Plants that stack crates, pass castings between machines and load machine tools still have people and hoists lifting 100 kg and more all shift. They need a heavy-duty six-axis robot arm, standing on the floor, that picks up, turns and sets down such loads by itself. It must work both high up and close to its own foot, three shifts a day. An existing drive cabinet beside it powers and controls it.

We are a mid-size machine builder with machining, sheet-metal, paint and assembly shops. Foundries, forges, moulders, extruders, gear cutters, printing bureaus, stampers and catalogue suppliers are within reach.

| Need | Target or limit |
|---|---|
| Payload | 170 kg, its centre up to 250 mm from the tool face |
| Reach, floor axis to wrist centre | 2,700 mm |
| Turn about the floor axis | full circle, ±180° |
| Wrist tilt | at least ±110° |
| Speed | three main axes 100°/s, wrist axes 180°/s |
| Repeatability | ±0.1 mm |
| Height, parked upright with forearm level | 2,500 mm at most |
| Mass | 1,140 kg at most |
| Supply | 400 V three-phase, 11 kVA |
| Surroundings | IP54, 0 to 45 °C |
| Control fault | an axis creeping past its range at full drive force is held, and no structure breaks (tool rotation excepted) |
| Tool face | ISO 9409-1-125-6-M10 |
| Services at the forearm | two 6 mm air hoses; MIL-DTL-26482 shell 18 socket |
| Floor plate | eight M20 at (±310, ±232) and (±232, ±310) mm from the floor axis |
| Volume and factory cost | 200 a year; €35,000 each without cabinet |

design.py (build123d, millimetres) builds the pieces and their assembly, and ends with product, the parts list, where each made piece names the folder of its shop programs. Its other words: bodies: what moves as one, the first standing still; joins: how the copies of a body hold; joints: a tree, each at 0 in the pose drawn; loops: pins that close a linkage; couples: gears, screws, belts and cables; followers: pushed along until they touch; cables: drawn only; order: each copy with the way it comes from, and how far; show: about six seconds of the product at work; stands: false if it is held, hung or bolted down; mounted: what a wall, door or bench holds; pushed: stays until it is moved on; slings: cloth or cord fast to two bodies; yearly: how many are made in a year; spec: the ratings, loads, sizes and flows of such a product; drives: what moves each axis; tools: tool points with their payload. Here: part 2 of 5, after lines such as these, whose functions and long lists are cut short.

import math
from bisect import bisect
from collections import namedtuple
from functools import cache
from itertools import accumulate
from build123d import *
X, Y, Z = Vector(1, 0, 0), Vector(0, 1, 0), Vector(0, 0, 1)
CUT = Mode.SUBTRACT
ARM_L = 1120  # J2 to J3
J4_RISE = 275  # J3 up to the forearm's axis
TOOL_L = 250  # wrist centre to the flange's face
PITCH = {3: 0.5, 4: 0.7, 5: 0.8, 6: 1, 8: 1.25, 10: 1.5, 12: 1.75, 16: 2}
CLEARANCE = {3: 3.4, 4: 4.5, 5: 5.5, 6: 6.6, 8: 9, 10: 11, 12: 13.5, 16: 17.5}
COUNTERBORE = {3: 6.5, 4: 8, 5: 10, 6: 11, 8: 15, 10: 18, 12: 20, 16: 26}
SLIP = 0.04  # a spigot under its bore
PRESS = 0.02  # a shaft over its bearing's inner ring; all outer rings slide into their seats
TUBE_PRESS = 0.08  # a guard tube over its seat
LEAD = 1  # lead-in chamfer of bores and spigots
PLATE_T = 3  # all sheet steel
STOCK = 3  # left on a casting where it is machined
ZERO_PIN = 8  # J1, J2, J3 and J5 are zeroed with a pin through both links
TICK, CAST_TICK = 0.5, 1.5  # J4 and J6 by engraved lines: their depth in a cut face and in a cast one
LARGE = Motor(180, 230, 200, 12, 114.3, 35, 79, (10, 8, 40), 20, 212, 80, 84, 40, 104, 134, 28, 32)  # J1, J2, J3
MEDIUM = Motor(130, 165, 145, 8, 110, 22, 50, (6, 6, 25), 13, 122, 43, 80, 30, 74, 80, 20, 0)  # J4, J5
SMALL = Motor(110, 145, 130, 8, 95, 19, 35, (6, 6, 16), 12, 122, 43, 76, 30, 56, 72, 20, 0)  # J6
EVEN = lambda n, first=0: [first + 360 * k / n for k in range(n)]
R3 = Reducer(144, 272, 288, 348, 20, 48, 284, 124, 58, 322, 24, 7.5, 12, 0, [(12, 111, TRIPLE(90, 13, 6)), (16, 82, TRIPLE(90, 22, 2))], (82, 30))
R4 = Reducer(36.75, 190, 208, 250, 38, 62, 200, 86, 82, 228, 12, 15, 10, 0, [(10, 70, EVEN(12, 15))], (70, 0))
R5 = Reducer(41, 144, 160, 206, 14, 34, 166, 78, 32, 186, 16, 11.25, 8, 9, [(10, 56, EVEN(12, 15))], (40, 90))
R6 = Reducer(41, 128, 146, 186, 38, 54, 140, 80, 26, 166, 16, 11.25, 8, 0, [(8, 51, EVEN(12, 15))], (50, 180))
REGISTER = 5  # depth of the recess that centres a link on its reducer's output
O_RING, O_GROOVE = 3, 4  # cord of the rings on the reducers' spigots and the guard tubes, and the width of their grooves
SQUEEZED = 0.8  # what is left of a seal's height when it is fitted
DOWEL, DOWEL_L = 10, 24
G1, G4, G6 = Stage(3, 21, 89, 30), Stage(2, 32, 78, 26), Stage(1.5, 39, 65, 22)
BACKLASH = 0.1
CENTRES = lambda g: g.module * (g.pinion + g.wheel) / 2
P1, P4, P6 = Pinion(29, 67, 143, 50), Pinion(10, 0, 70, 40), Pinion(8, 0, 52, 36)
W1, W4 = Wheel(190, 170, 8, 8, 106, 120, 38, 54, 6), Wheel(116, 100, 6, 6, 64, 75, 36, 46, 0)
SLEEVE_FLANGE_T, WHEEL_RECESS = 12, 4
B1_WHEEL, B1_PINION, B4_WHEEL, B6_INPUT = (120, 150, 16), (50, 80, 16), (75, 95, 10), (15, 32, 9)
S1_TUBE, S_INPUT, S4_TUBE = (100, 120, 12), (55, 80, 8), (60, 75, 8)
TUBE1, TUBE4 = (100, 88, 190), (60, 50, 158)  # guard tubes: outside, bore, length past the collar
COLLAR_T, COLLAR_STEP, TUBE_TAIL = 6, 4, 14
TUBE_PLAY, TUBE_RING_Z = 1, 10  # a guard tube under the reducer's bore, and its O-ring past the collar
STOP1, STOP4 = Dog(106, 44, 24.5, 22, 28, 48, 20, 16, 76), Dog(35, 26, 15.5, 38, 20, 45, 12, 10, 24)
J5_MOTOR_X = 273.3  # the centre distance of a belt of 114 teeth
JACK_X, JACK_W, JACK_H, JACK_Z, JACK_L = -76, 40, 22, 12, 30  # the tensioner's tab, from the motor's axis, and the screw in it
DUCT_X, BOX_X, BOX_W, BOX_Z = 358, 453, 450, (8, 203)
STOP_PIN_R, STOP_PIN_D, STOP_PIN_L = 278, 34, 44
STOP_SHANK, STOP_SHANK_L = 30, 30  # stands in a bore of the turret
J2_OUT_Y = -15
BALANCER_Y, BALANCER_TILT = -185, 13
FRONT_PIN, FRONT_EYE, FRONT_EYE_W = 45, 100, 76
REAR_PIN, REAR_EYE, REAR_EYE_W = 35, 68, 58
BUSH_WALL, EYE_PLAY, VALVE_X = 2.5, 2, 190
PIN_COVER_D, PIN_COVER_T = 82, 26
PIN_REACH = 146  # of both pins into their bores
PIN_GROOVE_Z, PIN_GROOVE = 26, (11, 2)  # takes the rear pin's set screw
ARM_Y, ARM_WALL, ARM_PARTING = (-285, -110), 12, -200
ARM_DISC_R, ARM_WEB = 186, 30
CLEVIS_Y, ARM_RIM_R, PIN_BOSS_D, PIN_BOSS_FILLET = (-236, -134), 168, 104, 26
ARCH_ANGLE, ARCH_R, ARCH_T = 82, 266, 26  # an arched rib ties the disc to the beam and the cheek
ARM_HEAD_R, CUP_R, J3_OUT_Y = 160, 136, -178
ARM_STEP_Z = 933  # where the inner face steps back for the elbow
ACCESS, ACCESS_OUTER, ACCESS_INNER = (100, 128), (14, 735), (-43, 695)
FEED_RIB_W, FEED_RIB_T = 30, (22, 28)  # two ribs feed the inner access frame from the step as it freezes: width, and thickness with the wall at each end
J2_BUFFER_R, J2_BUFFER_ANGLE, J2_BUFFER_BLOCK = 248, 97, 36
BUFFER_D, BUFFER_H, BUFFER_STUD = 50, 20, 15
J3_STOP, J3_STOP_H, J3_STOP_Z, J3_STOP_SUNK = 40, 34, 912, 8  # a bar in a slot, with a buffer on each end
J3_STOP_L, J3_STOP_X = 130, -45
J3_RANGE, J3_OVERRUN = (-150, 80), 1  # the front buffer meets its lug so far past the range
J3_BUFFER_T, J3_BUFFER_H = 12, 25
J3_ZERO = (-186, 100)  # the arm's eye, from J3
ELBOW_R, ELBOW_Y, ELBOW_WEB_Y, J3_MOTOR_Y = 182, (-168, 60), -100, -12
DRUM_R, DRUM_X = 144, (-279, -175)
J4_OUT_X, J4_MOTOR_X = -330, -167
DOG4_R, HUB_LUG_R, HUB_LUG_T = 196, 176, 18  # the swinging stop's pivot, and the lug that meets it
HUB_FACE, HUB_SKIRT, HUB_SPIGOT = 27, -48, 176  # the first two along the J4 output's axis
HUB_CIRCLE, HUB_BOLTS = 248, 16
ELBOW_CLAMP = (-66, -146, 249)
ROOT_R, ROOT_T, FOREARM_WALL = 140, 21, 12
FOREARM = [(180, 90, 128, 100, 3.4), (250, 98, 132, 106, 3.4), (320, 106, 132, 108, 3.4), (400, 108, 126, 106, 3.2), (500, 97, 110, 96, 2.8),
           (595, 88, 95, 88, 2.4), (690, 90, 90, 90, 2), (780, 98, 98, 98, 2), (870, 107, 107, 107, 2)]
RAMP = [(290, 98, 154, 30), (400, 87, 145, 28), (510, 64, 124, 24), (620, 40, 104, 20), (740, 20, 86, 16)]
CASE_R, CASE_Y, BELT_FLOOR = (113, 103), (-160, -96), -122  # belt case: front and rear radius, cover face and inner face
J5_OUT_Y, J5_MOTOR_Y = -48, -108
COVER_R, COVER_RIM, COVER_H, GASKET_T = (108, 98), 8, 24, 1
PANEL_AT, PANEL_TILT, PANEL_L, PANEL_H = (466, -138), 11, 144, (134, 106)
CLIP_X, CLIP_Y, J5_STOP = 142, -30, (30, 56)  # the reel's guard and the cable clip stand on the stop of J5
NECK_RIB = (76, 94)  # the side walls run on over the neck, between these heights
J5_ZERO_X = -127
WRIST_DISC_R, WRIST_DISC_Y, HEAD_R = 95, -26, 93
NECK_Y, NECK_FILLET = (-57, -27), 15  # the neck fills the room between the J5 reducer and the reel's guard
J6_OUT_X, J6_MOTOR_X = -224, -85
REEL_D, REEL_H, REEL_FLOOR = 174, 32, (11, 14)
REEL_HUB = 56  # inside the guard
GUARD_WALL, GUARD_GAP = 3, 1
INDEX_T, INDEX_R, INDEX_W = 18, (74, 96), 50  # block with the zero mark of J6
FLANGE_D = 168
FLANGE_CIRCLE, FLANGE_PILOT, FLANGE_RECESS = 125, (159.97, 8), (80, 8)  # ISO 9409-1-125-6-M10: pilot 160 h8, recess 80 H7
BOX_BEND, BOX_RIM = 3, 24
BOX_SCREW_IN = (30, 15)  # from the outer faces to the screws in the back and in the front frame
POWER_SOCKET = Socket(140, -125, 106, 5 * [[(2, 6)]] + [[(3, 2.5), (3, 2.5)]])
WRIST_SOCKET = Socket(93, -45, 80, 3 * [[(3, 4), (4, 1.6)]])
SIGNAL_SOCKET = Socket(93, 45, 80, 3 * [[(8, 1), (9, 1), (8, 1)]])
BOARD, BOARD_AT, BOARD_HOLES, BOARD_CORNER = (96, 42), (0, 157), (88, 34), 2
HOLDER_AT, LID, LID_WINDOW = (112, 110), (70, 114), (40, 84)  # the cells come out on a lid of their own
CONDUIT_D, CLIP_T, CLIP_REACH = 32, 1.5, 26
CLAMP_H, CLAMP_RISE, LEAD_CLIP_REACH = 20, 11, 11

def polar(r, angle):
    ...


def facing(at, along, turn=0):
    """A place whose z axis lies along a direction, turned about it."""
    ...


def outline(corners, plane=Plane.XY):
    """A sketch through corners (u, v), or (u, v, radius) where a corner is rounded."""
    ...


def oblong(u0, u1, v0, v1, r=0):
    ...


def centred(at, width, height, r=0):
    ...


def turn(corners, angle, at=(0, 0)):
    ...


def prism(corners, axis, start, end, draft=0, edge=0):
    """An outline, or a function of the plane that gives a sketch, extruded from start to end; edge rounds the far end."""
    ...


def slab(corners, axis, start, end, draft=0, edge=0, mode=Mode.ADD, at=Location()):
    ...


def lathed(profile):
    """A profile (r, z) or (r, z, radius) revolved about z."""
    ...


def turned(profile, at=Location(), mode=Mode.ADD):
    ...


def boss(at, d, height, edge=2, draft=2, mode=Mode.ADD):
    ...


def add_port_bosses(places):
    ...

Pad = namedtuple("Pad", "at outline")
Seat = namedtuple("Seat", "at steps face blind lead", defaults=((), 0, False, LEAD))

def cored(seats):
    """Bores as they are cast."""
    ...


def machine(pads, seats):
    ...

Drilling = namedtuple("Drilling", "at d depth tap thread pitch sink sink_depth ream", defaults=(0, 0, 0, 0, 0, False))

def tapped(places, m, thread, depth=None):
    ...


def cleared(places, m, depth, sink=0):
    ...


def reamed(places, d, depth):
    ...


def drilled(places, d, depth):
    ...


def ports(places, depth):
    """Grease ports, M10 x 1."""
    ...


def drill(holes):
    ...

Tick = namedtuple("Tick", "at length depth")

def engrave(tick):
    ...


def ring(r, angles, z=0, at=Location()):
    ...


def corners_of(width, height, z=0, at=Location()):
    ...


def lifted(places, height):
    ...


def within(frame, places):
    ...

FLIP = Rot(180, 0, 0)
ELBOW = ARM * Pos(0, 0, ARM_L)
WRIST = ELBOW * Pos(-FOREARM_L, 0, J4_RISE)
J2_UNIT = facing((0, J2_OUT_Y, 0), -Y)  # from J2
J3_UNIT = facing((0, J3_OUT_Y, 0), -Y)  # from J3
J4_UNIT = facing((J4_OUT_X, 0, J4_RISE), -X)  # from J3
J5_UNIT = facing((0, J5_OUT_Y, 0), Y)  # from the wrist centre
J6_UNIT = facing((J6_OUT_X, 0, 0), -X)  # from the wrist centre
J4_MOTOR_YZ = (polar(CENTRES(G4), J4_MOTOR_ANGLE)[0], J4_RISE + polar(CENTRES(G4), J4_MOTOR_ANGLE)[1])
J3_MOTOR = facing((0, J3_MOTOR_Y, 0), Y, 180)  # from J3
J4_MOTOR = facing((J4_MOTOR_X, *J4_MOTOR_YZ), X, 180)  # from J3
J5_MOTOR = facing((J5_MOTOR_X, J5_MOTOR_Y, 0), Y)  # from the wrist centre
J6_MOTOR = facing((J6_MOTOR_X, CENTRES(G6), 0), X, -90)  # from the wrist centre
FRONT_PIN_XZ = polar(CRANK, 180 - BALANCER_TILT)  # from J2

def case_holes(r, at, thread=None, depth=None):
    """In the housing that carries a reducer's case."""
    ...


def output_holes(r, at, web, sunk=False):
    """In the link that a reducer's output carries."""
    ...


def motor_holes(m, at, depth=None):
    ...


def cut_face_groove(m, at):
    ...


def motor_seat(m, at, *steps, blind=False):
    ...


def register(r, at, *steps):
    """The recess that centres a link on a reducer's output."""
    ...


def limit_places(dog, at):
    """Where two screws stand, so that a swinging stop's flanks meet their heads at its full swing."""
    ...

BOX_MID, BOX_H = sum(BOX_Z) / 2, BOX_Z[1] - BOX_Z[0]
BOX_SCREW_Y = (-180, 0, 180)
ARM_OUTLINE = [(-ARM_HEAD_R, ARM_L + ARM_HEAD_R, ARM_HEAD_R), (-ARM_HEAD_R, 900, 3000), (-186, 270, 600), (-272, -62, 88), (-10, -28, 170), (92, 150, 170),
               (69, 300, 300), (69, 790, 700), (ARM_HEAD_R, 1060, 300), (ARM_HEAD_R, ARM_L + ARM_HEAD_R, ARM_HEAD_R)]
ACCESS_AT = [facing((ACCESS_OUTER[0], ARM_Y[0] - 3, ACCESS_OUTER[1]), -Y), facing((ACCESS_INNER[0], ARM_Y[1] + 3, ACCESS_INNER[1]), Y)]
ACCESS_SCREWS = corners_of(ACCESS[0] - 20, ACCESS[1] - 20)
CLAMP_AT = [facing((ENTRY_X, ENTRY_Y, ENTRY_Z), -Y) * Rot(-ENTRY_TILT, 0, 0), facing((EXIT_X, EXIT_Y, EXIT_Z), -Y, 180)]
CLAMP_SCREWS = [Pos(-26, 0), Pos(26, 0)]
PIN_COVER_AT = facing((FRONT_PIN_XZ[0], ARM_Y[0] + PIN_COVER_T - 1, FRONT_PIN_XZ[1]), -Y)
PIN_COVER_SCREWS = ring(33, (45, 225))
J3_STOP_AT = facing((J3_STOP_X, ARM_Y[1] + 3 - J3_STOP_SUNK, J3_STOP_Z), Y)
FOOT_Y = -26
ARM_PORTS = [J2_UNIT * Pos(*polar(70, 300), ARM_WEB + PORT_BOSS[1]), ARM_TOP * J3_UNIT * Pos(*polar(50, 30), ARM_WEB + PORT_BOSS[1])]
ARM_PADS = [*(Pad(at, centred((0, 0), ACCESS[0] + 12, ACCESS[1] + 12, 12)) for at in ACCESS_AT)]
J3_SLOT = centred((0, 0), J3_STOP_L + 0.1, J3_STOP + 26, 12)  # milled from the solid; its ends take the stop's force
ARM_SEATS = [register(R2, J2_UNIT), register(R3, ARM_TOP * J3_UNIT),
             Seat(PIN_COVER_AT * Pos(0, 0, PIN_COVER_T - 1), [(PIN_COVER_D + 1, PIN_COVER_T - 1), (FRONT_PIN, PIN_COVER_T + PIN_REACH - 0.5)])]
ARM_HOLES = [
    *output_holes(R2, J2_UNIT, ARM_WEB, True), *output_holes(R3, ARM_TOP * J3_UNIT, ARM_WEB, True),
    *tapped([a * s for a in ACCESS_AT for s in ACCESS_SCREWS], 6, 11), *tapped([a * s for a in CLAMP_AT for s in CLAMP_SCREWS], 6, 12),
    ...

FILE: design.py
@cache
def arm_casting():
    step_y = J3_OUT_Y + REGISTER
    with BuildPart() as arm:
        slab(ARM_OUTLINE, "Y", ARM_PARTING, ARM_Y[0], 1.5, 20)
        slab(ARM_OUTLINE, "Y", ARM_PARTING, ARM_Y[1], 1.5, 20)
        # head: stepped back on the inner side, sloped and cupped on the outer
        slab([(step_y, 1300), (step_y, ARM_STEP_Z + 2, 4), (ARM_Y[1] + 1, ARM_STEP_Z), (ARM_Y[1] + 1, 1300)], "X", -200, 200, mode=CUT)
        slab([(ARM_Y[0], 1040), (-240, ARM_L + ARM_HEAD_R + 5), (-300, ARM_L + ARM_HEAD_R + 5), (-300, 1040)], "X", -200, 200, mode=CUT)
        slab([(-150, ARM_L + 30), (-218, ARM_L + 120, 22), (-90, ARM_L + 125)], "Y", -216, -246, edge=4)
        cup = [(-CUP_R, ARM_L + CUP_R, CUP_R), (-CUP_R, ARM_L - 70, 130), (-72, ARM_L - CUP_R + 6, 14), (82, ARM_L - CUP_R + 6, 14), (CUP_R, ARM_L - 60, 130), (CUP_R, ARM_L + CUP_R, CUP_R)]
        slab(cup, "Y", ARM_Y[0] - 1, J3_OUT_Y - ARM_WEB, edge=6, mode=CUT)
        # foot: the beam deepens to the disc on the J2 output
        foot = [(-168, 345), (-174, 250, 200), (-254, -56, 84), (-10, -24, 160), (86, 150, 160), (64, 300), (64, 345)]
        add(prism(foot, "Y", -150, FOOT_Y, edge=12) - prism([(ARM_Y[1] - 3, 340), (-20, 262), (-20, 350), (ARM_Y[1] - 3, 350)], "X", -300, 200))
        slab([(-120, -60), (160, 60), (156, 96), (56, 272), (-120, 272)], "Y", -60, -28)
        turned([(0, -REGISTER), (ARM_DISC_R, -REGISTER), (ARM_DISC_R, 47, 6), (0, 47)], J2_UNIT)
        slab(turn(centred((J2_BUFFER_R + 1, 0), BUFFER_D, J2_BUFFER_BLOCK, 3), J2_BUFFER_ANGLE), "Y", -40, 53, edge=3)
        slab([polar(228, 90), polar(266, 90), (*polar(276, 108), 200), polar(256, 128), polar(228, 128), (*polar(238, 108), 180)], "Y", -40, -12, edge=3)
        # clevis for the balancer, with a window in the cheek that lets a key reach the bolts
        for front, top, y0, y1 in ((-226, -168, *CLEVIS_Y), (-186, -154, CLEVIS_Y[1] - 1, -62.5)):
            slab([(-280, -80), (-280, 6), (front, 6), (front, 66, 60), (top, 226, 40), (20, 262), (120, 320), (260, 320), (260, -220), (-120, -220)], "Y", y0, y1, mode=CUT)
        turned([(0, ARM_WEB), (ARM_RIM_R, ARM_WEB, 6), (ARM_RIM_R, 49), (0, 49)], J2_UNIT, CUT)
        root, r = facing((FRONT_PIN_XZ[0], -40, FRONT_PIN_XZ[1]), -Y), PIN_BOSS_D / 2 - 1
        boss(root, PIN_BOSS_D, -40 - CLEVIS_Y[1], 4, 1.5)
        # the boss is blended into the web, and the rim rises to it from below
        add(root * lathed([(0, 0), (r + 30, 0), (r + 30, 4.5), (r, 4.5, PIN_BOSS_FILLET), (r - 3, 44), (0, 44)]) & prism(oblong(-180, 0, -100, 72), "Y", -40, -100))
        add(J2_UNIT * lathed(oblong(ARM_RIM_R - 1, ARM_DISC_R - 1, 40, 115)) & prism([(-56, 10), (-124, 10), (-124, -10, 20), (-78, -44, 120), (-56, -124)], "X", -200, 0))
        arch = [(90, -40), (90, -58), (180, -80, 150), (ARCH_R, -140, 60), (ARCH_R, CLEVIS_Y[0] - 1, 40), (215, CLEVIS_Y[0] - 1), (215, -245), (292, -245), (292, -60), (170, -40)]
        slab(arch, "Z", -ARCH_T / 2, ARCH_T / 2, at=Rot(0, -ARCH_ANGLE, 0))
        for y, way in zip(CLEVIS_Y, (Y, -Y)):  # bosses between which the gas spring's eye floats
            boss(facing((FRONT_PIN_XZ[0], y, FRONT_PIN_XZ[1]), way) * Pos(0, 0, -1), 72, abs(y - BALANCER_Y) - FRONT_EYE_W / 2 - EYE_PLAY + 1)
        for angle in (60, 300):
            for side in (-1, 1):
                slab(turn(oblong(84, 172, -6, 6), angle + side * 22), "Y", J2_OUT_Y - ARM_WEB + 2, -58, edge=3)
        slab([(-146, 92, 12), (-92, 156, 90), (34, 180, 8), (16, 90, 120), (-50, 22, 14), (-88, 24, 14), (-107, 70, 40)], "Y", ARM_Y[0] - 1, CLEVIS_Y[0] + 1, mode=CUT)
        slab(oblong(-214, -152, 50, 116, 28), "X", -280, -190, mode=CUT)
        # the hollow, and its openings
        add(arm_room(), mode=CUT)
        frame_z, wall = ACCESS_INNER[1] + ACCESS[1] / 2, ARM_Y[1] - ARM_WALL
        rib = [(wall + 2, frame_z - 17), (wall, frame_z - 17), (ARM_Y[1] - FEED_RIB_T[0], frame_z - 2, 10), (ARM_Y[1] - FEED_RIB_T[1], J3_STOP_Z), (wall + 2, J3_STOP_Z)]
        for place in within(ACCESS_AT[1], ACCESS_SCREWS[:2]):
            slab(rib, "X", place.position.X - FEED_RIB_W / 2, place.position.X + FEED_RIB_W / 2)
        for at in ACCESS_AT:
            slab(centred((0, 0), ACCESS[0] + 5, ACCESS[1] + 5, 10), "Z", -18, STOCK, 1.5, at=at)
            slab(centred((0, 0), ACCESS[0] - 36, ACCESS[1] - 36, 14), "Z", -24, STOCK + 1, mode=CUT, at=at)
        slab([(-56, -34, 8), (56, -34, 8), (56, 112, 34), (-56, 112, 34)], "Z", 0, 60, mode=CUT, at=CLAMP_AT[0])
        slab([(-56, 22), (56, 22), (56, 112, 34), (-56, 112, 34)], "Z", -38, 1, mode=CUT, at=CLAMP_AT[0])
        for place in within(CLAMP_AT[1], CLAMP_SCREWS):
            boss(place * Pos(0, 0, -12), 17, 12, 0)
        slab(centred((30, 357), 20, 72, 9), "Y", ARM_Y[0] + 4, ARM_Y[0] - 2, 2)
        slab(centred((0, 0), J3_STOP_L + 40, J3_STOP + 1, 6), "Z", -30, J3_STOP_SUNK, 1.2, at=J3_STOP_AT)
        for z in (400, 850):  # pads for the axis marks
            slab(centred((-45, z), 130, 38, 18), "Y", ARM_Y[1] - 4, ARM_Y[1] + 2, 2, 1.5)
        add_port_bosses(ARM_PORTS)
        boss(PIN_COVER_AT * Pos(0, 0, -PIN_REACH - 12), FRONT_PIN - 2 * STOCK, 14, 0, 0, CUT)  # run-out for the boring bar
        cored(ARM_SEATS)
    return arm.part


def arm_room():
    with BuildPart() as room:
        for end in (ARM_Y[0] + ARM_WALL, ARM_Y[1] - ARM_WALL):
            slab([(-146, 895, 25), (-170, 300, 25), (55, 300, 25), (55, 790, 400), (88, 895, 25)], "Y", ARM_PARTING, end, 1.5, 10)
        slab([(-140, 860), (-140, 965, 20), (-66, 1000), (76, 1000), (100, 960, 20), (66, 860)], "Y", ARM_Y[0] + ARM_WALL + 1, J3_OUT_Y - ARM_WEB + 1, edge=5)
        slab([(-164, 320), (-150, 215), (20, 250), (46, 320)], "Y", CLEVIS_Y[0] + 2, -126)
    return room.part


def make_lower_arm():
    with BuildPart() as arm:
        add(arm_casting())
        machine(ARM_PADS, ARM_SEATS)
        slab(J3_SLOT, "Z", 0, J3_STOP_SUNK + 1, mode=CUT, at=J3_STOP_AT)
        drill(ARM_HOLES)
    return arm.part


# ---------------------------------------------------------------- elbow housing, from J3
DRUM = facing((DRUM_X[0], 0, J4_RISE), -X)
DRUM_L, DRUM_GEARS = DRUM_X[1] - DRUM_X[0], 79
DOG4 = facing((DRUM_X[0], 0, J4_RISE - DOG4_R), -X, -90)
DOG4_LIMITS = limit_places(STOP4, DOG4)
ELBOW_CLAMP_AT = facing(ELBOW_CLAMP, -Y, -28)
ELBOW_CLAMP_SCREWS = [Pos(-17, -8), Pos(17, -8)]
VALVE_PADS = [*(facing((-208, -DRUM_R - 2, J4_RISE + dz), -Y) for dz in (-28, 32)), *(Pos(-236, y, J4_RISE + DRUM_R + 6) for y in (-32, 32))]
RECESS_Y = -35
ELBOW_PORTS = [facing((polar(208, 52)[0], -60, polar(208, 52)[1]), (polar(1, 52)[0], 0, polar(1, 52)[1])), *(facing((0, RECESS_Y, z), Y) for z in (116, -116)),
               *(facing((DRUM_X[1], y, J4_RISE + dz), X) for y, dz in ((-42, 74), (-82, -10)))]
J3_SEAT, J4_SEAT = J3_OUT_Y + R3.back - ELBOW_Y[0], J4_OUT_X + R4.back - DRUM_X[0]
ELBOW_PADS = [Pad(J3_MOTOR, centred((0, 0), 190, 190, 20)), Pad(J4_MOTOR, centred((0, 0), 140, 140, 12)), Pad(DOG4, oblong(-19, 73, -48, 48, 12))]
ELBOW_TICK = Tick(facing((DRUM_X[0] + 16, -DRUM_R - 3, J4_RISE), -Y), 36, CAST_TICK)
ELBOW_SEATS = [
    Seat(facing((0, ELBOW_Y[0], 0), -Y), [(R3.flange + 2, J3_SEAT), (R3.spigot, J3_SEAT + 29)], 2 * ELBOW_R + 6), motor_seat(LARGE, J3_MOTOR, (S_INPUT[1], 19), (66, 25)),
    Seat(DRUM, [(R4.flange + 4, J4_SEAT), (R4.spigot, J4_SEAT + 25)], 2 * DRUM_R + 14),
    Seat(DRUM * Pos(0, 0, -DRUM_GEARS), [(B4_WHEEL[1], B4_WHEEL[2] + 0.5), (S4_TUBE[1], 20), (TUBE4[0] + 4, 38)]),
    motor_seat(MEDIUM, J4_MOTOR, (76, P4.end + 3), blind=True),
]
ELBOW_HOLES = [
    *case_holes(R3, J3_UNIT), *case_holes(R4, J4_UNIT, 18, 20.5), *motor_holes(LARGE, J3_MOTOR, 42), *motor_holes(MEDIUM, J4_MOTOR, 17),
    *tapped([DOG4], 10, 19), *tapped(DOG4_LIMITS, STOP4.limit, 19), *tapped(within(ELBOW_CLAMP_AT, ELBOW_CLAMP_SCREWS), 6, 12),
    *tapped([p * Pos(u, 0) for p in VALVE_PADS for u in (-13, 13)], 8, 10),  # for the user's valves
    *ports(ELBOW_PORTS[:1], 72), *ports(ELBOW_PORTS[1:], 27), *reamed([facing((J3_ZERO[0], ELBOW_WEB_Y, J3_ZERO[1]), -Y)], ZERO_PIN, 20),
]


@cache
def elbow_casting():
    on_j3 = facing((0, 0, 0), Y)
    with BuildPart() as elbow:
        # the drum runs out behind in a trough for the cables
        turned([(0, STOCK), (DRUM_R, STOCK), (DRUM_R, -232, 200), (76, -374), (0, -374)], DRUM)
        slab([(DRUM_X[1], 440), (DRUM_X[1], 330, 20), (62, 214, 60), (125, 140), (125, 440)], "Y", -150, 150, mode=CUT)
        slab([(-252, 150), (-252, 128, 10), (-135, -112), (0, 0), (162, 44), (128, 140, 200), (62, 212, 60), (-60, 212)], "Y", -74, ELBOW_Y[1] - 6, edge=8)
        slab([(-252, 170), (-252, 128, 10), (-135, -112), (0, 0), (0, 200), (-60, 200)], "Y", -60, ELBOW_WEB_Y, edge=10)
        turned([(0, -DRUM_L), (DRUM_R - 18, -DRUM_L, 14), (DRUM_R - 18, -226, 180), (80, -326, 30), (0, -326)], DRUM, CUT)
        slab(centred((J4_MOTOR_YZ[0], J4_MOTOR_YZ[1] - 9), 144, 162, 10), "X", DRUM_X[1], 60, mode=CUT)
        slab(centred(J4_MOTOR_YZ, 136, 136, 20), "X", J4_MOTOR_X + STOCK, DRUM_X[1] - 78, edge=18)
        turned([(0, ELBOW_Y[0] - STOCK), (ELBOW_R, ELBOW_Y[0] - STOCK), (ELBOW_R, -100, 100), (170, ELBOW_Y[1], 6), (0, ELBOW_Y[1])], on_j3)
        slab([(-226, 116, 8), (-176, 14, 8), (-168, 72, 120), (-132, 128, 8)], "Y", ELBOW_Y[1], -60, edge=5, mode=CUT)
        slab(turn([(170, 0), (228, 0, 4), (228, 30, 4), (170, 54)], 71), "Y", -60, -106, edge=3)  # J3 stop lug
        # going down, the stop runs into a recess of the web and meets the lug at its end
        down, face = 270 - J3_RANGE[1] - J3_OVERRUN, J3_STOP_X - J3_STOP_L / 2 - J3_BUFFER_T
        root, tip = ELBOW_R + 2, ARM_L - J3_STOP_Z + J3_STOP / 2
        slab(turn([(root, face, 4), (tip, face, 4), (tip, face - 40, 4), (root, face - 24, 4)], down), "Y", -60, ELBOW_WEB_Y - 4, edge=3)
        slab(turn(oblong(root, tip + 20, face, 20, 4), down), "Y", ELBOW_WEB_Y - 1, J3_STOP_AT.position.Y + J3_STOP_H + 4, edge=3, mode=CUT)
        boss(ELBOW_PORTS[0] * Pos(0, 0, -34), 29, 34, 2)
        for place in VALVE_PADS:
            slab(centred((0, 0), 48, 26, 6), "Z", -16, 0, edge=1.5, at=place)
        slab(centred((0, -6), 54, 32, 6), "Z", -18, 0, at=ELBOW_CLAMP_AT)
        slab(centred((DRUM_X[0] + 16, J4_RISE), 28, 16, 2), "Y", -DRUM_R + 6, -DRUM_R - 3, edge=1)  # zero mark
        slab(oblong(-13, 68, -42, 42, 10), "Z", STOCK, -60, edge=4, at=DOG4)  # carries the swinging stop
        # the J3 motor stands on a ribbed boss in a round recess
        turned([(0, RECESS_Y), (140, RECESS_Y, 10), (154, ELBOW_Y[1] + 1), (0, ELBOW_Y[1] + 1)], on_j3, CUT)
        slab(centred((0, 0), 184, 184, 20), "Y", RECESS_Y - 5, J3_MOTOR_Y + STOCK)
        for angle in EVEN(4, 45):
            add(Rot(0, angle, 0) * prism([(116, -38), (152, -38), (156, 44), (150, 44), (130, -16), (116, -16)], "Z", -6, 6))
        # gear rooms
        turned([(0, -104), (R3.spigot / 2 + 5, -104), (R3.spigot / 2 + 5, -50, 10), (56, -50), (52, -36, 6), (0, -36)], on_j3, CUT)
        turned([(0, -J4_SEAT - 24), (R4.spigot / 2 + 3, -J4_SEAT - 24), (R4.spigot / 2 + 3, -DRUM_GEARS, 6), (0, -DRUM_GEARS)], DRUM, CUT)
        cored(ELBOW_SEATS)
    return elbow.part


def make_elbow_housing():
    with BuildPart() as elbow:
        add(elbow_casting())
        machine(ELBOW_PADS, ELBOW_SEATS)
        cut_face_groove(MEDIUM, J4_MOTOR)
        engrave(ELBOW_TICK)
        drill(ELBOW_HOLES)
    return elbow.part


# ---------------------------------------------------------------- J4 hub, along the J4 output's axis
HUB_WEB = HUB_FACE + 6
HUB_PLACES = ring(HUB_CIRCLE / 2, EVEN(HUB_BOLTS, 11.25), HUB_FACE)
HUB_DOWEL = ring(HUB_CIRCLE / 2, [0], HUB_FACE)
HUB_PORT, HUB_DRAIN_R = facing((0, DRUM_R + 1, 17), Y), 48  # J4's grease drain
HUB_TICK = Tick(facing((-DRUM_R - 2, 0, HUB_SKIRT / 2 + 3), -X, 90), 50, CAST_TICK)
HUB_SEATS = [Seat(Pos(0, 0, HUB_WEB), face=HUB_SPIGOT + 10), register(R4, Location(), (TUBE4[0] + 2 * COLLAR_STEP + 1, REGISTER + COLLAR_T), (TUBE4[0], HUB_WEB + REGISTER + 0.5))]
HUB_HOLES = [*output_holes(R4, Location(), HUB_WEB), *tapped(HUB_PLACES, 10, 22, HUB_FACE + 18), *reamed(HUB_DOWEL, DOWEL, DOWEL_L / 2),
             *ports([HUB_PORT], DRUM_R + 1 - HUB_DRAIN_R), *drilled([Pos(0, HUB_DRAIN_R) * FLIP], 12, 17)]

@cache
def hub_casting():
    spigot = HUB_SPIGOT / 2 + STOCK
    with BuildPart() as hub:
        turned([(0, HUB_SKIRT), (DRUM_R - 1, HUB_SKIRT), (DRUM_R - 3, 6, 2), (DRUM_R + 1, 9, 2), (DRUM_R, HUB_FACE + STOCK), (spigot + 0.5, HUB_FACE + STOCK), (spigot, HUB_WEB + STOCK), (0, HUB_WEB + STOCK)])
        slab([(-DRUM_R + 8, -33), (-HUB_LUG_R, -33, 2), (-HUB_LUG_R, -21, 4), (-DRUM_R + 8, 4)], "X", -HUB_LUG_T / 2, HUB_LUG_T / 2)  # stop lug
        slab(oblong(-8, 8, HUB_SKIRT + 4, 4, 2), "X", -DRUM_R + 8, -DRUM_R - 2)  # zero mark
        slab(oblong(-46, 46, -32, -6, 12), "X", DRUM_R - 14, DRUM_R, edge=1)  # pad for the axis mark
        turned([(0, HUB_SKIRT - 1), (130, HUB_SKIRT - 1), (129, -10, 8), (112, -10, 3), (110, -REGISTER), (0, -REGISTER)], mode=CUT)
        cored(HUB_SEATS)
        boss(Pos(0, 0, HUB_FACE), TUBE4[0] - 2 * STOCK, 2 * HUB_WEB, 0, 0, CUT)
    return hub.part


def make_j4_hub():
    spigot = HUB_SPIGOT / 2 - SLIP / 2
    with BuildPart() as hub:
        add(hub_casting())
        machine([], HUB_SEATS)
        turned([(spigot, HUB_FACE), (DRUM_R + 5, HUB_FACE), (DRUM_R + 5, HUB_WEB), (spigot - LEAD, HUB_WEB), (spigot, HUB_WEB - LEAD)], mode=CUT)
        engrave(HUB_TICK)
        drill(HUB_HOLES)
    return hub.part


# ---------------------------------------------------------------- forearm, from the wrist centre
def forearm_section(x, half, cover_side, motor_side, fullness):
    """Two superellipse halves that meet, with draft, on the parting y = 0."""
    edges = []
    for depth, power in ((motor_side, 2), (-cover_side, fullness)):
        lean = math.tan(math.radians(2)) * abs(depth)
        turns = [k * math.pi / 400 for k in range(401)]
        rise = [math.sin(t) ** (2 / power) if 0 < k < 400 else 0 for k, t in enumerate(turns)]
        fine = [Vector(x, depth * r, (half - lean * r) * math.copysign(abs(math.cos(t)) ** (2 / power), math.cos(t))) for t, r in zip(turns, rise)]
        run = [0, *accumulate((b - a).length for a, b in zip(fine, fine[1:]))]
        spots = [(bisect(run, s := run[-1] * k / 12) - 1, s) for k in range(1, 12)]
        points = [fine[0], *(fine[i] + (fine[i + 1] - fine[i]) * ((s - run[i]) / (run[i + 1] - run[i])) for i, s in spots), fine[-1]]
        ways = [Vector(0, way * depth, -lean).normalized() * (run[-1] / 12) for way in (1, -1)]
        edges.append(Edge.make_spline(points, ways, parameters=list(range(13)), scale=False))
    return Wire(edges)


@cache
def forearm_body(wall=0, first=0, past=0):
    rows = [(x + past * (k == len(FOREARM) - 1), h - wall, a - wall, b - wall, n) for k, (x, h, a, b, n) in enumerate(FOREARM)]
    return Solid.make_loft([forearm_section(*row) for row in rows[first:]])


def oval(front, rear):
    """The belt case's outline round J5 and its motor, as a function of the sketch plane."""
    def sketch_on(plane):
        lean = 90 - math.degrees(math.asin((front - rear) / J5_MOTOR_X))
        a, b = polar(front, lean), (J5_MOTOR_X + polar(rear, lean)[0], polar(rear, lean)[1])
        with BuildSketch(plane) as sketch:
            with BuildLine():
                Line((a[0], -a[1]), (b[0], -b[1]))
                ThreePointArc((b[0], -b[1]), (J5_MOTOR_X + rear, 0), b)
                Line(b, a)
                ThreePointArc(a, (-front, 0), (a[0], -a[1]))
            make_face()
        return sketch.sketch
    return sketch_on


def shrunk(radii, by):
    return oval(radii[0] - by, radii[1] - by)


COVER_AT = facing((0, CASE_Y[0], 0), -Y)
COVER_SCREWS = [Pos(-COVER_R[0] + COVER_RIM, 0), Pos(J5_MOTOR_X + COVER_R[1] - COVER_RIM, 0),
                *(Pos(x, side * (COVER_R[0] - COVER_RIM - (COVER_R[0] - COVER_R[1]) * x / J5_MOTOR_X)) for side in (1, -1) for x in (0, 120, 240))]
PANEL = facing((*PANEL_AT, 0), (polar(1, PANEL_TILT)[1], -polar(1, PANEL_TILT)[0], 0))
PANEL_OUTLINE = [(-PANEL_L / 2, -PANEL_H[0] / 2, 12), (PANEL_L / 2, -PANEL_H[1] / 2, 12), (PANEL_L / 2, PANEL_H[1] / 2, 12), (-PANEL_L / 2, PANEL_H[0] / 2, 12)]
PANEL_SCREWS = [Pos(u * (PANEL_L / 2 - 12), v * (h / 2 - 13)) for u, h in zip((-1, 1), PANEL_H) for v in (-1, 1)]
HUB = ELBOW * J4_UNIT
ROOT = WRIST.inverse() * HUB
ROOT_FACE = ROOT * Pos(0, 0, HUB_FACE) * FLIP
CLIP_AT = facing((CLIP_X, CLIP_Y, 0), Y)
GUARD_SCREWS = [Pos(0, -13), Pos(0, 13)]
FOREARM_CLIP = facing((490, 48, 18), -Y, -90)  # holds the conduit's end, behind the service panel
TENSIONER = facing((J5_MOTOR_X, BELT_FLOOR, 0), -Y)
JACK_TIP = JACK_X - 16
CASE_PLUGS = [facing((140, BELT_FLOOR, z), -Y) for z in (-70, 70)]  # shut the holes by which the casting is held on the mill
FOREARM_BOSSES = [facing((376, 0, side * 116), Z * side) for side in (1, -1)]
BELT_TRAVEL = 4  # the J5 motor slides to tighten its belt
FOREARM_PADS = [Pad(J5_MOTOR, centred((0, 0), MEDIUM.square + 2 * BELT_TRAVEL + 2, MEDIUM.square + 2, 24))]
FOREARM_SEATS = [Seat(J5_UNIT * Pos(0, 0, -R5.back), [(R5.spigot, J5_OUT_Y - R5.back - BELT_FLOOR + 1)], 2 * CASE_R[0]), Seat(ROOT_FACE, [(HUB_SPIGOT, 16)], 2 * ROOT_R + 6)]
FOREARM_HOLES = [
    *cleared(lifted(within(ROOT, HUB_PLACES), ROOT_T), 10, ROOT_T + 1), *reamed([ROOT * p * FLIP for p in HUB_DOWEL], DOWEL, DOWEL_L / 2 + 3),
    *case_holes(R5, J5_UNIT, 26), *tapped(within(COVER_AT, COVER_SCREWS), 6, 15), *tapped(within(PANEL, PANEL_SCREWS), 6, 12),
    *tapped([CLIP_AT, *within(CLIP_AT, GUARD_SCREWS)], 6, 15), *tapped(FOREARM_BOSSES, 8, 12), *ports(CASE_PLUGS, 28),
    *tapped([FOREARM_CLIP], 5, 12), *reamed([facing((J5_ZERO_X, CASE_Y[1] - 18, 0), -Y)], ZERO_PIN, 20),
]


@cache
def forearm_casting():
    with BuildPart() as forearm:
        add(forearm_body())
        loft([outline([(-50, -h - 3), (-50, h + 3), (-depth, h, r), (-depth, -h, r)], Plane.YZ.offset(x)) for x, h, depth, r in RAMP])
        # the bay in which the wrist swings
        slab([(100, CASE_Y[1] - 1), (196, CASE_Y[1] - 1, 30), (290, 50, 220), (440, 116), (100, 116)], "Z", -130, 130, mode=CUT)
        for side in (-1, 1):
            slab([(96, CASE_Y[1] - 14), (96, CASE_Y[1] - 1), (176, -76, 160), (262, 4), (262, CASE_Y[1] - 14)], "Z", side * NECK_RIB[0], side * NECK_RIB[1], edge=4)
        slab(oblong(J5_ZERO_X - 10, 10 - CASE_R[0], -10, 10, 9), "Y", CASE_Y[1] - 1, CASE_Y[1] - 18, 1.5)
        slab(oval(*CASE_R), "Y", CASE_Y[1] - 10, CASE_Y[0] - STOCK, 1.5)
        slab(oval(*CASE_R), "Y", CASE_Y[1] - 10, CASE_Y[1], 1.5, 7)
        boss(facing((0, CASE_Y[1] - 6, 0), Y), 2 * CASE_R[0] - 6, J5_OUT_Y - R5.back - CASE_Y[1] + 6 + STOCK, 0, 3)
        turned([(0, STOCK), (ROOT_R, STOCK), (ROOT_R, -ROOT_T, 1), (112, -ROOT_T, 3), (100, -ROOT_T - 16), (0, -ROOT_T - 16)], ROOT_FACE)
        slab(centred((CLIP_X, 0), *J5_STOP, 10), "Y", CASE_Y[1] - 4, CLIP_Y, edge=2)
        for place in FOREARM_BOSSES:
            boss(place * Pos(0, 0, -16), 26, 16, 3)
        # inside
        add(forearm_body(FOREARM_WALL + 1, 3, -2), mode=CUT)
        slab(oblong(-8, CLIP_REACH + 6, -8, 8, 6), "Z", 0, -43, at=FOREARM_CLIP)
        slab(PANEL_OUTLINE, "Z", -22, 0, 1.5, at=PANEL)
        slab([(-48, -44, 12), (48, -32, 12), (48, 32, 12), (-48, 44, 12)], "Z", -50, 1, mode=CUT, at=PANEL)
        slab([(196, -78, 55), (413, -78, 70), (413, 78, 70), (196, 78, 55)], "Y", J5_MOTOR_Y - 3, 130, -2, mode=CUT)
        slab(oblong(-92, 58, -77, 77, 32), "X", 340, 420, edge=12, mode=CUT)
        slab(oblong(373, 405, -42, 42, 14), "Y", J5_MOTOR_Y, -134, edge=6, mode=CUT)
        slab(centred((J5_MOTOR_X, 0), 134, 128, 22), "Y", BELT_FLOOR, J5_MOTOR_Y + STOCK)
        slab(shrunk(COVER_R, 15), "Y", CASE_Y[0] - STOCK - 1, BELT_FLOOR, 1.5, 2, CUT)
        slab(oblong(JACK_TIP - 16, JACK_TIP, -12, 12, 3), "Z", -1, JACK_Z + 7, at=TENSIONER)  # the jack screw bears on it
        boss(J5_MOTOR * Pos(0, 0, BELT_FLOOR - J5_MOTOR_Y - 1), MEDIUM.pilot - 2 * STOCK, 20, 0, 0, CUT)
        cored(FOREARM_SEATS)
    return forearm.part


def make_forearm():
    with BuildPart() as forearm:
        add(forearm_casting())
        machine(FOREARM_PADS, FOREARM_SEATS)
        slab(shrunk(CASE_R, -2), "Z", 0, STOCK + 1, mode=CUT, at=COVER_AT)
        with BuildSketch(Plane(J5_MOTOR)):
            SlotCenterToCenter(BELT_TRAVEL, MEDIUM.pilot)
            with PolarLocations(MEDIUM.circle / 2, 4, 45, rotate=False):
                SlotCenterToCenter(BELT_TRAVEL, CLEARANCE[MEDIUM.screw])
        extrude(amount=BELT_FLOOR - J5_MOTOR_Y - 1, mode=CUT)
        drill(FOREARM_HOLES)
    return forearm.part


# The oval cover: its gasket face at z = 0
COVER_FLANGE_T = 13
COVER_HOLES = cleared(lifted(COVER_SCREWS, COVER_FLANGE_T), 6, COVER_FLANGE_T + 1, 7)


@cache
def cover_casting():
    with BuildPart() as cover:
        slab(oval(*COVER_R), "Z", -STOCK, COVER_FLANGE_T, 2, 1.5)
        loft([shrunk(COVER_R, by)(Plane.XY.offset(z)) for by, z in ((14, COVER_FLANGE_T - 1), (26, COVER_H))], ruled=True)
        fillet(cover.faces().sort_by(Axis.Z)[-1].edges(), 10)
        loft([shrunk(COVER_R, by)(Plane.XY.offset(z)) for by, z in ((16, -STOCK - 1), (19, 8), (30, COVER_H - 6))], ruled=True, mode=CUT)
    return cover.part


def make_belt_cover():
    with BuildPart() as cover:
        add(cover_casting())
        slab(shrunk(COVER_R, -2), "Z", 0, -STOCK - 1, mode=CUT)
        drill(COVER_HOLES)
    return cover.part


def make_cover_gasket():
    with BuildPart() as gasket:
        slab(shrunk(COVER_R, -1), "Z", 0, GASKET_T)
        slab(shrunk(COVER_R, 15), "Z", 0, GASKET_T, mode=CUT)
        drill(cleared(lifted(COVER_SCREWS, GASKET_T), 6, GASKET_T))
    return gasket.part


# ---------------------------------------------------------------- wrist body, from the wrist centre
WRIST_WEB = WRIST_DISC_Y - J5_OUT_Y
HEAD_AT = J6_UNIT * Pos(0, 0, -R6.back)
HEAD_L, HEAD_GEARS = 73, 60
REEL_AT = facing((0, WRIST_DISC_Y, 0), Y)
REEL_SEAT, REEL_SCREWS = 134, [Pos(-18, 0), Pos(18, 0)]
WRIST_PORTS = [HEAD_AT * Pos(13, side * 46, -HEAD_L) * FLIP for side in (1, -1)]
WRIST_PADS = [Pad(J6_MOTOR, centred((0, 0), 120, 120, 12))]
WRIST_SEATS = [
    register(R5, J5_UNIT), Seat(REEL_AT, face=REEL_SEAT),
    Seat(HEAD_AT, [(R6.spigot, 27), (108, HEAD_GEARS), (B6_INPUT[1], HEAD_GEARS + B6_INPUT[2] + 0.5)], 2 * HEAD_R + 6, True), motor_seat(SMALL, J6_MOTOR, (68, P6.end + 1.5), blind=True)]
WRIST_HOLES = [*output_holes(R5, J5_UNIT, WRIST_WEB), *case_holes(R6, J6_UNIT), *motor_holes(SMALL, J6_MOTOR),
               *tapped(within(REEL_AT, REEL_SCREWS), 6, 14), *ports(WRIST_PORTS, 16), *reamed([facing((J5_ZERO_X, -HEAD_R, 0), -Y)], ZERO_PIN, 14)]


@cache
def wrist_casting():
    head_back, (inner, outer) = HEAD_AT.position.X + HEAD_L - 1, (y - J5_OUT_Y for y in NECK_Y)
    with BuildPart() as wrist:
        turned([(0, STOCK), (HEAD_R, STOCK), (HEAD_R, -HEAD_L, 12), (28, -HEAD_L), (22, -HEAD_L - 5, 3), (0, -HEAD_L - 5)], HEAD_AT)
        slab(centred((CENTRES(G6), 0), 116, 116, 16), "X", J6_MOTOR_X + STOCK, J6_MOTOR_X - P6.end - 15, edge=14)
        add(prism([(-16, 92), (-126, 72), (-126, -72), (-16, -92)], "Y", NECK_Y[0], 0)
            & prism([(0, NECK_Y[0]), (0, NECK_Y[1]), (head_back, NECK_Y[1], NECK_FILLET), (head_back, -10), (-130, -10), (-130, NECK_Y[0])], "Z", -100, 100))
        for side in (-1, 1):  # pockets on each side of a rib, and on top and below
            slab([(-137, -100), (-137, -64, 8), (-90, -62), (-90, -100)], "Z", side * 9, side * 100, mode=CUT)
            slab(oblong(-136, -106, 0, 44, 14), "Z", side * 100, side * 64, edge=5, mode=CUT)
        turned([(0, inner), (WRIST_DISC_R, inner), (WRIST_DISC_R, outer, 3), (REEL_SEAT / 2 + 1, outer), (REEL_SEAT / 2 - 2, WRIST_WEB + STOCK), (0, WRIST_WEB + STOCK)], J5_UNIT)
        turned([(0, -REGISTER), (R5.nose / 2 + 1, -REGISTER, 6), (R5.nose / 2 + 8, inner), (107, inner, 3), (107, -29), (118, -29, 3), (118, -60), (0, -60)], J5_UNIT, CUT)  # clears the J5 reducer and its seat
        cored(WRIST_SEATS)
    return wrist.part


def make_wrist_body():
    with BuildPart() as wrist:
        add(wrist_casting())
        machine(WRIST_PADS, WRIST_SEATS)
        cut_face_groove(SMALL, J6_MOTOR)
        drill(WRIST_HOLES)
    return wrist.part


# ---------------------------------------------------------------- gears
def tooth_gap(module, count, z):
    """The gap between two involute teeth of 20 degrees, on +x."""
    pitch_r = module * count / 2
    base_r, root_r, tip_r = pitch_r * math.cos(math.radians(20)), pitch_r - 1.25 * module, pitch_r + 1.2 * module
    involute = lambda a: math.tan(a) - a
    half = lambda r: math.degrees((math.pi * module / 2 + BACKLASH) / (2 * pitch_r) - involute(math.radians(20)) + involute(math.acos(min(base_r / r, 1))))
    start = max(base_r, pitch_r - 0.92 * module)
    radii = [start + (tip_r - start) * k / 4 for k in range(5)]
    root, fillet_middle = ((r, math.degrees(width * module / r)) for r, width in ((root_r, 0.25), (pitch_r - 1.12 * module, 0.42)))
    with BuildSketch(Plane.XY.offset(z)) as gap:
        with BuildLine():
            for side in (-1, 1):
                ThreePointArc(*(polar(r, side * angle) for r, angle in (root, fillet_middle, (start, half(start)))))
                Spline([polar(r, side * half(r)) for r in radii])
            Line(polar(root_r, -root[1]), polar(*root))
            Line(polar(tip_r, -half(tip_r)), polar(tip_r, half(tip_r)))
        make_face()
    return gap.sketch


def cut_teeth(module, count, z0, z1):
    """Leaves a tooth on +x."""
    gap = extrude(tooth_gap(module, count, z0), amount=z1 - z0, dir=Z, mode=Mode.PRIVATE)
    with Locations([Rot(0, 0, angle) for angle in EVEN(count, 180 / count)]):
        add(gap, mode=CUT)


def keyway_top(shaft, key):
    return shaft / 2 + key[1] * 0.4 + 0.1


def cut_keyway(shaft, key, z0, z1):
    slab(oblong(0, keyway_top(shaft, key), -key[0] / 2, key[0] / 2), "Z", z0, z1, mode=CUT)


SHAFT_SCREW = {LARGE: 10, MEDIUM: 6, SMALL: 6}
RELIEF = 4  # groove for the broach at the floor of a pinion's bore


def pinion_profile(g, m, p):
    """Outside and inside of a pinion, (r, z) from the motor's end; z = 0 is the motor's flange face."""
    tip, hub, screw = g.module * (g.pinion / 2 + 1), p.hub / 2 + PRESS / 2 * bool(p.step), SHAFT_SCREW[m]
    face = p.end - g.width - 2
    step = [(hub, -p.step), (hub + 2, -p.step), (hub + 2, -face)] if p.step else [(hub, -face)]
    outside = [(hub - LEAD, -p.start), (hub, -p.start - LEAD), *step, (tip, -face), (tip, -p.end)]
    sink = p.end - screw - 0.5
    inside = [(m.shaft / 2 + LEAD, -p.start), (m.shaft / 2, -p.start - LEAD), (m.shaft / 2, RELIEF - m.shaft_l), (keyway_top(m.shaft, m.key) + 0.5, RELIEF - m.shaft_l),
              (keyway_top(m.shaft, m.key) + 0.5, -m.shaft_l), (CLEARANCE[screw] / 2, -m.shaft_l), (CLEARANCE[screw] / 2, -sink), (COUNTERBORE[screw] / 2, -sink), (COUNTERBORE[screw] / 2, -p.end)]
    return outside, inside


def pinion(g, m, p):
    outside, inside = pinion_profile(g, m, p)
    with BuildPart() as gear:
        turned(outside + inside[::-1])
        cut_teeth(g.module, g.pinion, -p.end, g.width + 2 - p.end)
        cut_keyway(m.shaft, m.key, RELIEF - m.shaft_l - 1, 0)
    return gear.part


def make_j1_pinion():
    return pinion(G1, LARGE, P1)


def make_j4_pinion():
    return pinion(G4, MEDIUM, P4)


def make_j6_pinion():
    return pinion(G6, SMALL, P6)


def wheel_profile(g, w):
    tip, journal, rim = g.module * (g.wheel / 2 + 1), w.journal / 2 + PRESS / 2, g.width
    return [(w.bore / 2, WHEEL_RECESS), (w.flange / 2, WHEEL_RECESS), (w.flange / 2, 0.5), (w.flange / 2 + 0.5, 0), (tip, 0), (tip, rim), (journal + 3, rim), (journal + 3, w.start),
            (journal, w.start), (journal, w.end - LEAD), (journal - LEAD, w.end), (w.bore / 2, w.end)]


def wheel_holes(g, w):
    return cleared(ring(w.circle / 2, EVEN(w.count), g.width), w.screw, g.width - WHEEL_RECESS + 1, w.sink)


def centre_gear(g, w):
    with BuildPart() as gear:
        turned(wheel_profile(g, w))
        cut_teeth(g.module, g.wheel, 0, g.width)
        drill(wheel_holes(g, w))
    return gear.part


def make_j1_centre_gear():
    return centre_gear(G1, W1)


def make_j4_centre_gear():
    return centre_gear(G4, W4)


J6_SHAFT, J6_KEY, J6_WHEEL_Z = 20, (6, 6, 18), 88  # the wheel's face, behind the reducer's output
J6_WHEEL = [(J6_SHAFT / 2 + 0.5, 0), (G6.module * (G6.wheel / 2 + 1), 0), (G6.module * (G6.wheel / 2 + 1), G6.width), (J6_SHAFT / 2 + 0.5, G6.width),
            (J6_SHAFT / 2, G6.width - 0.5), (J6_SHAFT / 2, 0.5)]


def make_j6_wheel():
    with BuildPart() as gear:
        turned(J6_WHEEL)
        cut_teeth(G6.module, G6.wheel, 0, G6.width)
        cut_keyway(J6_SHAFT, J6_KEY, 0, G6.width)
    return gear.part


# ---------------------------------------------------------------- turned pieces
def tube_profile(tube):
    """Cable guard tube. Its collar, under z = 0, is shut in between a link and the reducer's output."""
    r, bore, length = tube[0] / 2 - SLIP / 2, tube[1] / 2, tube[2]
    seat, tail = (tube[0] + TUBE_PRESS) / 2, -COLLAR_T - TUBE_TAIL
    return [(bore + 1.5, tail), (seat - LEAD, tail), (seat, tail + LEAD), (seat, -COLLAR_T), (r + COLLAR_STEP, -COLLAR_T), (r + COLLAR_STEP, 0), (r, 0),
            (r, length - 4), (r - 1.5, length), (bore + 1.5, length), (bore, length - 1.5), (bore, tail + 1.5)]


def tube_groove_floor(tube):
    return (tube[0] + TUBE_PLAY) / 2 - SQUEEZED * O_RING


def guard_tube(tube):
    with BuildPart() as piece:
        turned(tube_profile(tube))
        turned(oblong(tube_groove_floor(tube), tube[0], TUBE_RING_Z - O_GROOVE / 2, TUBE_RING_Z + O_GROOVE / 2), mode=CUT)
    return piece.part


def make_j1_guard_tube():
    return guard_tube(TUBE1)


def make_j4_guard_tube():
    return guard_tube(TUBE4)


PULLER_HOLE = tapped([Location()], 12, 20)


def pin_profile(d):
    r = d / 2 - SLIP / 2
    return [(0, 0), (r - LEAD, 0), (r, -LEAD), (r, 4 - PIN_REACH), (r - 1.5, -PIN_REACH), (0, -PIN_REACH)]


def pin(d, grooved=False):
    width, depth = PIN_GROOVE
    with BuildPart() as piece:
        turned(pin_profile(d))
        if grooved:
            turned(oblong(d / 2 - depth, d, -PIN_GROOVE_Z - width / 2, width / 2 - PIN_GROOVE_Z), mode=CUT)
        drill(PULLER_HOLE)
    return piece.part


def make_front_pin():
    return pin(FRONT_PIN)


def make_rear_pin():
    return pin(REAR_PIN, grooved=True)


PIN_COVER_WEB = 4
PIN_COVER_HOLES = [*cleared(lifted(PIN_COVER_SCREWS, PIN_COVER_T), 6, PIN_COVER_T + 1, PIN_COVER_T - PIN_COVER_WEB), *tapped(ring(33, (100, 160, 280, 340), PIN_COVER_T), 4, 6)]
PIN_COVER = [(0, 0), (PIN_COVER_D / 2, 0), (PIN_COVER_D / 2, PIN_COVER_T - LEAD), (PIN_COVER_D / 2 - LEAD, PIN_COVER_T), (0, PIN_COVER_T)]


def make_pin_cover():
    with BuildPart() as cover:
        turned(PIN_COVER)
        drill(PIN_COVER_HOLES)
    return cover.part


# It bears the drive's peak, 35 kN, at 450 MPa. In a crash it bends and is changed
STOP_PIN = [(0, -STOP_SHANK_L), ((STOP_SHANK - SLIP) / 2 - LEAD, -STOP_SHANK_L), ((STOP_SHANK - SLIP) / 2, LEAD - STOP_SHANK_L), ((STOP_SHANK - SLIP) / 2, 0),
            (STOP_PIN_D / 2, 0), (STOP_PIN_D / 2, STOP_PIN_L - 2), (STOP_PIN_D / 2 - 2, STOP_PIN_L), (0, STOP_PIN_L)]
STOP_PIN_HOLE = cleared([Pos(0, 0, STOP_PIN_L)], 10, STOP_PIN_L + STOP_SHANK_L + 1, 11)


def make_stop_pin():
    with BuildPart() as piece:
        turned(STOP_PIN)
        drill(STOP_PIN_HOLE)
    return piece.part


FLANGE_T = TOOL_L + J6_OUT_X  # over the J6 output
FLANGE_BACK = [(R6.output / 2 + 0.5, 1 - REGISTER), (R6.output / 2, 1.5 - REGISTER), (R6.output / 2, 0), (0, 0)]
FLANGE_FLOOR, FLANGE_STEP = FLANGE_T - FLANGE_RECESS[1], FLANGE_T - FLANGE_PILOT[1]
FLANGE_FRONT = [(FLANGE_RECESS[0] / 2 + LEAD, FLANGE_T), (FLANGE_RECESS[0] / 2, FLANGE_T - LEAD), (FLANGE_RECESS[0] / 2, FLANGE_FLOOR), (0, FLANGE_FLOOR)]
FLANGE_RIM = [(FLANGE_D / 2 - LEAD, 1 - REGISTER), (FLANGE_D / 2, 2 - REGISTER), (FLANGE_D / 2, FLANGE_STEP - LEAD), (FLANGE_D / 2 - LEAD, FLANGE_STEP),
              (FLANGE_PILOT[0] / 2, FLANGE_STEP), (FLANGE_PILOT[0] / 2, FLANGE_T - LEAD), (FLANGE_PILOT[0] / 2 - LEAD, FLANGE_T)]
FLANGE_PORT = Pos(0, 0, FLANGE_FLOOR)  # J6's grease drain
FLANGE_TICK = Tick(facing((-FLANGE_D / 2, 0, (FLANGE_STEP - REGISTER) / 2), -X, 90), FLANGE_STEP + REGISTER, TICK)
FLANGE_HOLES = [*output_holes(R6, Location(), FLANGE_T, True), *tapped(ring(FLANGE_CIRCLE / 2, EVEN(6, 30), FLANGE_T), 10, 16), *reamed(ring(FLANGE_CIRCLE / 2, [0], FLANGE_T), DOWEL, 12),
                *ports([FLANGE_PORT], FLANGE_FLOOR + 1)]


def make_tool_flange():
    with BuildPart() as flange:
        turned(FLANGE_BACK[::-1] + FLANGE_RIM + FLANGE_FRONT)
        engrave(FLANGE_TICK)
        drill(FLANGE_HOLES)
    return flange.part


# The J6 cables lie in the reel like a clock spring, 480 long from clip to clip: close round the hub at one end of J5's range, near the guard at the other
REEL_R = REEL_D / 2 - GUARD_WALL - GUARD_GAP
REEL_HUB_PROFILE = [(0, 0), (REEL_HUB / 2, 0), (REEL_HUB / 2, REEL_FLOOR[0]), (REEL_R, REEL_FLOOR[0]), (REEL_R, REEL_FLOOR[1]), (REEL_HUB / 2, REEL_FLOOR[1]), (REEL_HUB / 2, REEL_H), (0, REEL_H)]
REEL_HUB_HOLES = cleared(lifted(REEL_SCREWS, REEL_H), 6, REEL_H + 1)


def make_reel_hub():
    with BuildPart() as hub:
        turned(REEL_HUB_PROFILE)
        drill(REEL_HUB_HOLES)
    return hub.part


GUARD_FOOT = WRIST_DISC_Y - CLIP_Y + REEL_FLOOR[0]  # from the stop of J5 to the reel's floor
GUARD_SINK, GUARD_ARM_T, GUARD_FOOT_W = 8, 9, 45  # the foot is narrower than the stop, so that the wrist meets metal first
SLEEVE_D, SLEEVE_HEAD, SLEEVE_HEAD_T = 9, 12, 1.5  # the guard's screws bear on headed steel sleeves, not on the plastic


def make_reel_guard():
    """The reel's outer wall, which stands still on the forearm."""
    axis, top = Pos(-CLIP_X, 0), GUARD_FOOT + REEL_H - REEL_FLOOR[0] - GUARD_GAP
    with BuildPart() as guard:
        slab(centred((0, 0), J5_STOP[0], GUARD_FOOT_W, 10), "Z", 0, GUARD_FOOT)
        slab([(0, -20), (0, 20), (-30, 20, 20), (-78, 54), (-78, -54), (-30, -20, 20)], "Z", GUARD_FOOT - GUARD_ARM_T, GUARD_FOOT)
        turned(oblong(0, REEL_D / 2, GUARD_FOOT - GUARD_ARM_T, top), axis)
        turned(oblong(0, REEL_D / 2 - GUARD_WALL, 0, top), axis, CUT)
        slab(oblong(-80, -40, -16, 46), "Z", GUARD_FOOT + 3, top, mode=CUT)  # the cables' way in
        drill([Drilling(p, SLEEVE_D + 0.2, GUARD_FOOT + 1, sink=SLEEVE_HEAD + 1, sink_depth=GUARD_SINK) for p in lifted(GUARD_SCREWS, GUARD_FOOT)])
        drill(cleared([Pos(0, 0, GUARD_FOOT)], 6, GUARD_FOOT + 1))
    return guard.part


# ---------------------------------------------------------------- stops
def dog_outline(dog):
    return oblong(-dog.width / 2, dog.length + dog.width / 2, -dog.width / 2, dog.width / 2, dog.width / 2)


def dog_hole(dog):
    return reamed([Pos(0, 0, dog.height)], dog.pivot, dog.height + 2)


def stop_lever(dog):
    with BuildPart() as lever:
        slab(dog_outline(dog), "Z", 0, dog.height)
        boss(Pos(dog.length, 0), dog.nose, dog.nose_h, 0, 0)
        drill(dog_hole(dog))
    return lever.part


def make_j1_stop_lever():
    return stop_lever(STOP1)


def make_j4_stop_lever():
    return stop_lever(STOP4)


J3_STOP_OUTLINE = centred((0, 0), J3_STOP_L, J3_STOP, 1)
J3_STOP_HOLE = cleared([Pos(0, 0, J3_STOP_H)], 16, J3_STOP_H + 1, 21)
J3_BUFFER = centred((0, 0), J3_STOP - 2, J3_BUFFER_H, 2)


def make_j3_stop_block():
    with BuildPart() as block:
        slab(J3_STOP_OUTLINE, "Z", 0, J3_STOP_H)
        drill(J3_STOP_HOLE)
    return block.part


def make_j3_buffer():
    with BuildPart() as buffer:
        slab(J3_BUFFER, "Z", 0, J3_BUFFER_T)
    return buffer.part


INDEX_PLACES = ring(R6.circle / 2, (-R6.phase, R6.phase), INDEX_T)
INDEX_HOLES = cleared(INDEX_PLACES, R6.screw, INDEX_T + 1)
INDEX_OUTLINE = [(INDEX_R[0], -INDEX_W / 2, 3), (INDEX_R[1] - 5, -INDEX_W / 2, 3), (INDEX_R[1], -8, 3), (INDEX_R[1], 8, 3), (INDEX_R[1] - 5, INDEX_W / 2, 3), (INDEX_R[0], INDEX_W / 2, 3)]
INDEX_TICK = Tick(Pos(sum(INDEX_R) / 2, 0, INDEX_T), INDEX_R[1] - INDEX_R[0] + 4, TICK)


def make_j6_index_block():
    with BuildPart() as block:
        slab(INDEX_OUTLINE, "Z", 0, INDEX_T)
        engrave(INDEX_TICK)
        drill(INDEX_HOLES)
    return block.part


# ---------------------------------------------------------------- sheet steel: outline, round holes (x, y, d), windows, tapped holes
Flat = namedtuple("Flat", "outline holes windows taps", defaults=((), ()))
passing = lambda places, m: [(p.position.X, p.position.Y, CLEARANCE[m]) for p in places]
through = lambda places, m: tapped(lifted(places, PLATE_T), m, PLATE_T + 2 * PITCH[m], PLATE_T + 4 * PITCH[m])
BOX_PLATE = facing((BOX_X, 0, BOX_MID), X)  # its x is the robot's y, its y the robot's z
on_plate = lambda y, z: Pos(y, z - BOX_MID)
PLATE_SCREWS = [Pos(y, side * (BOX_H / 2 - BOX_SCREW_IN[1])) for side in (1, -1) for y in BOX_SCREW_Y]
SOCKETS = (POWER_SOCKET, WRIST_SOCKET, SIGNAL_SOCKET)
socket_screws = lambda s: corners_of(32, s.length - 10)
SOCKET_SCREWS = [on_plate(s.y, s.z) * place for s in SOCKETS for place in socket_screws(s)]
BOARD_SCREWS = corners_of(*BOARD_HOLES, at=on_plate(*BOARD_AT))
HOLDER_SCREWS, LID_SCREWS = [Pos(0, v) for v in (-34, 34)], corners_of(LID[0] - 15, LID[1] - 15)
LID_AT, PLATE_EARTH, BOX_EARTH = on_plate(*HOLDER_AT), on_plate(-185, 120), on_plate(-190, 90)
AIR_THREAD = 14  # M14 x 1 bulkhead fittings
PANEL_AIR, PANEL_SOCKET = [Pos(-27, 26), Pos(-27, -26)], Pos(24, 0)
SHELL_18, SHELL_18_HOLE = 26.97, 29  # MIL-DTL-26482, shell 18: the square of its screws, and the panel's hole
PANEL_SOCKET_SCREWS = corners_of(SHELL_18, SHELL_18, at=PANEL_SOCKET)

LEAD_CLIPS = [Pos(-28, 46 - LEAD_CLIP_REACH) * Rot(0, 0, 90), Pos(-28, 58 + LEAD_CLIP_REACH) * Rot(0, 0, -90)]  # hold the J6 cables on the reel's disc
BOX_INSIDE = [(u * (BOX_W / 2 - PLATE_T), v * (BOX_H / 2 - PLATE_T), BOX_BEND * (v > 0)) for u, v in ((-1, -1), (1, -1), (1, 1), (-1, 1))]
BOX_WINDOW = centred((0, 0), BOX_W - 2 * BOX_RIM, BOX_H - 2 * BOX_RIM, 4)
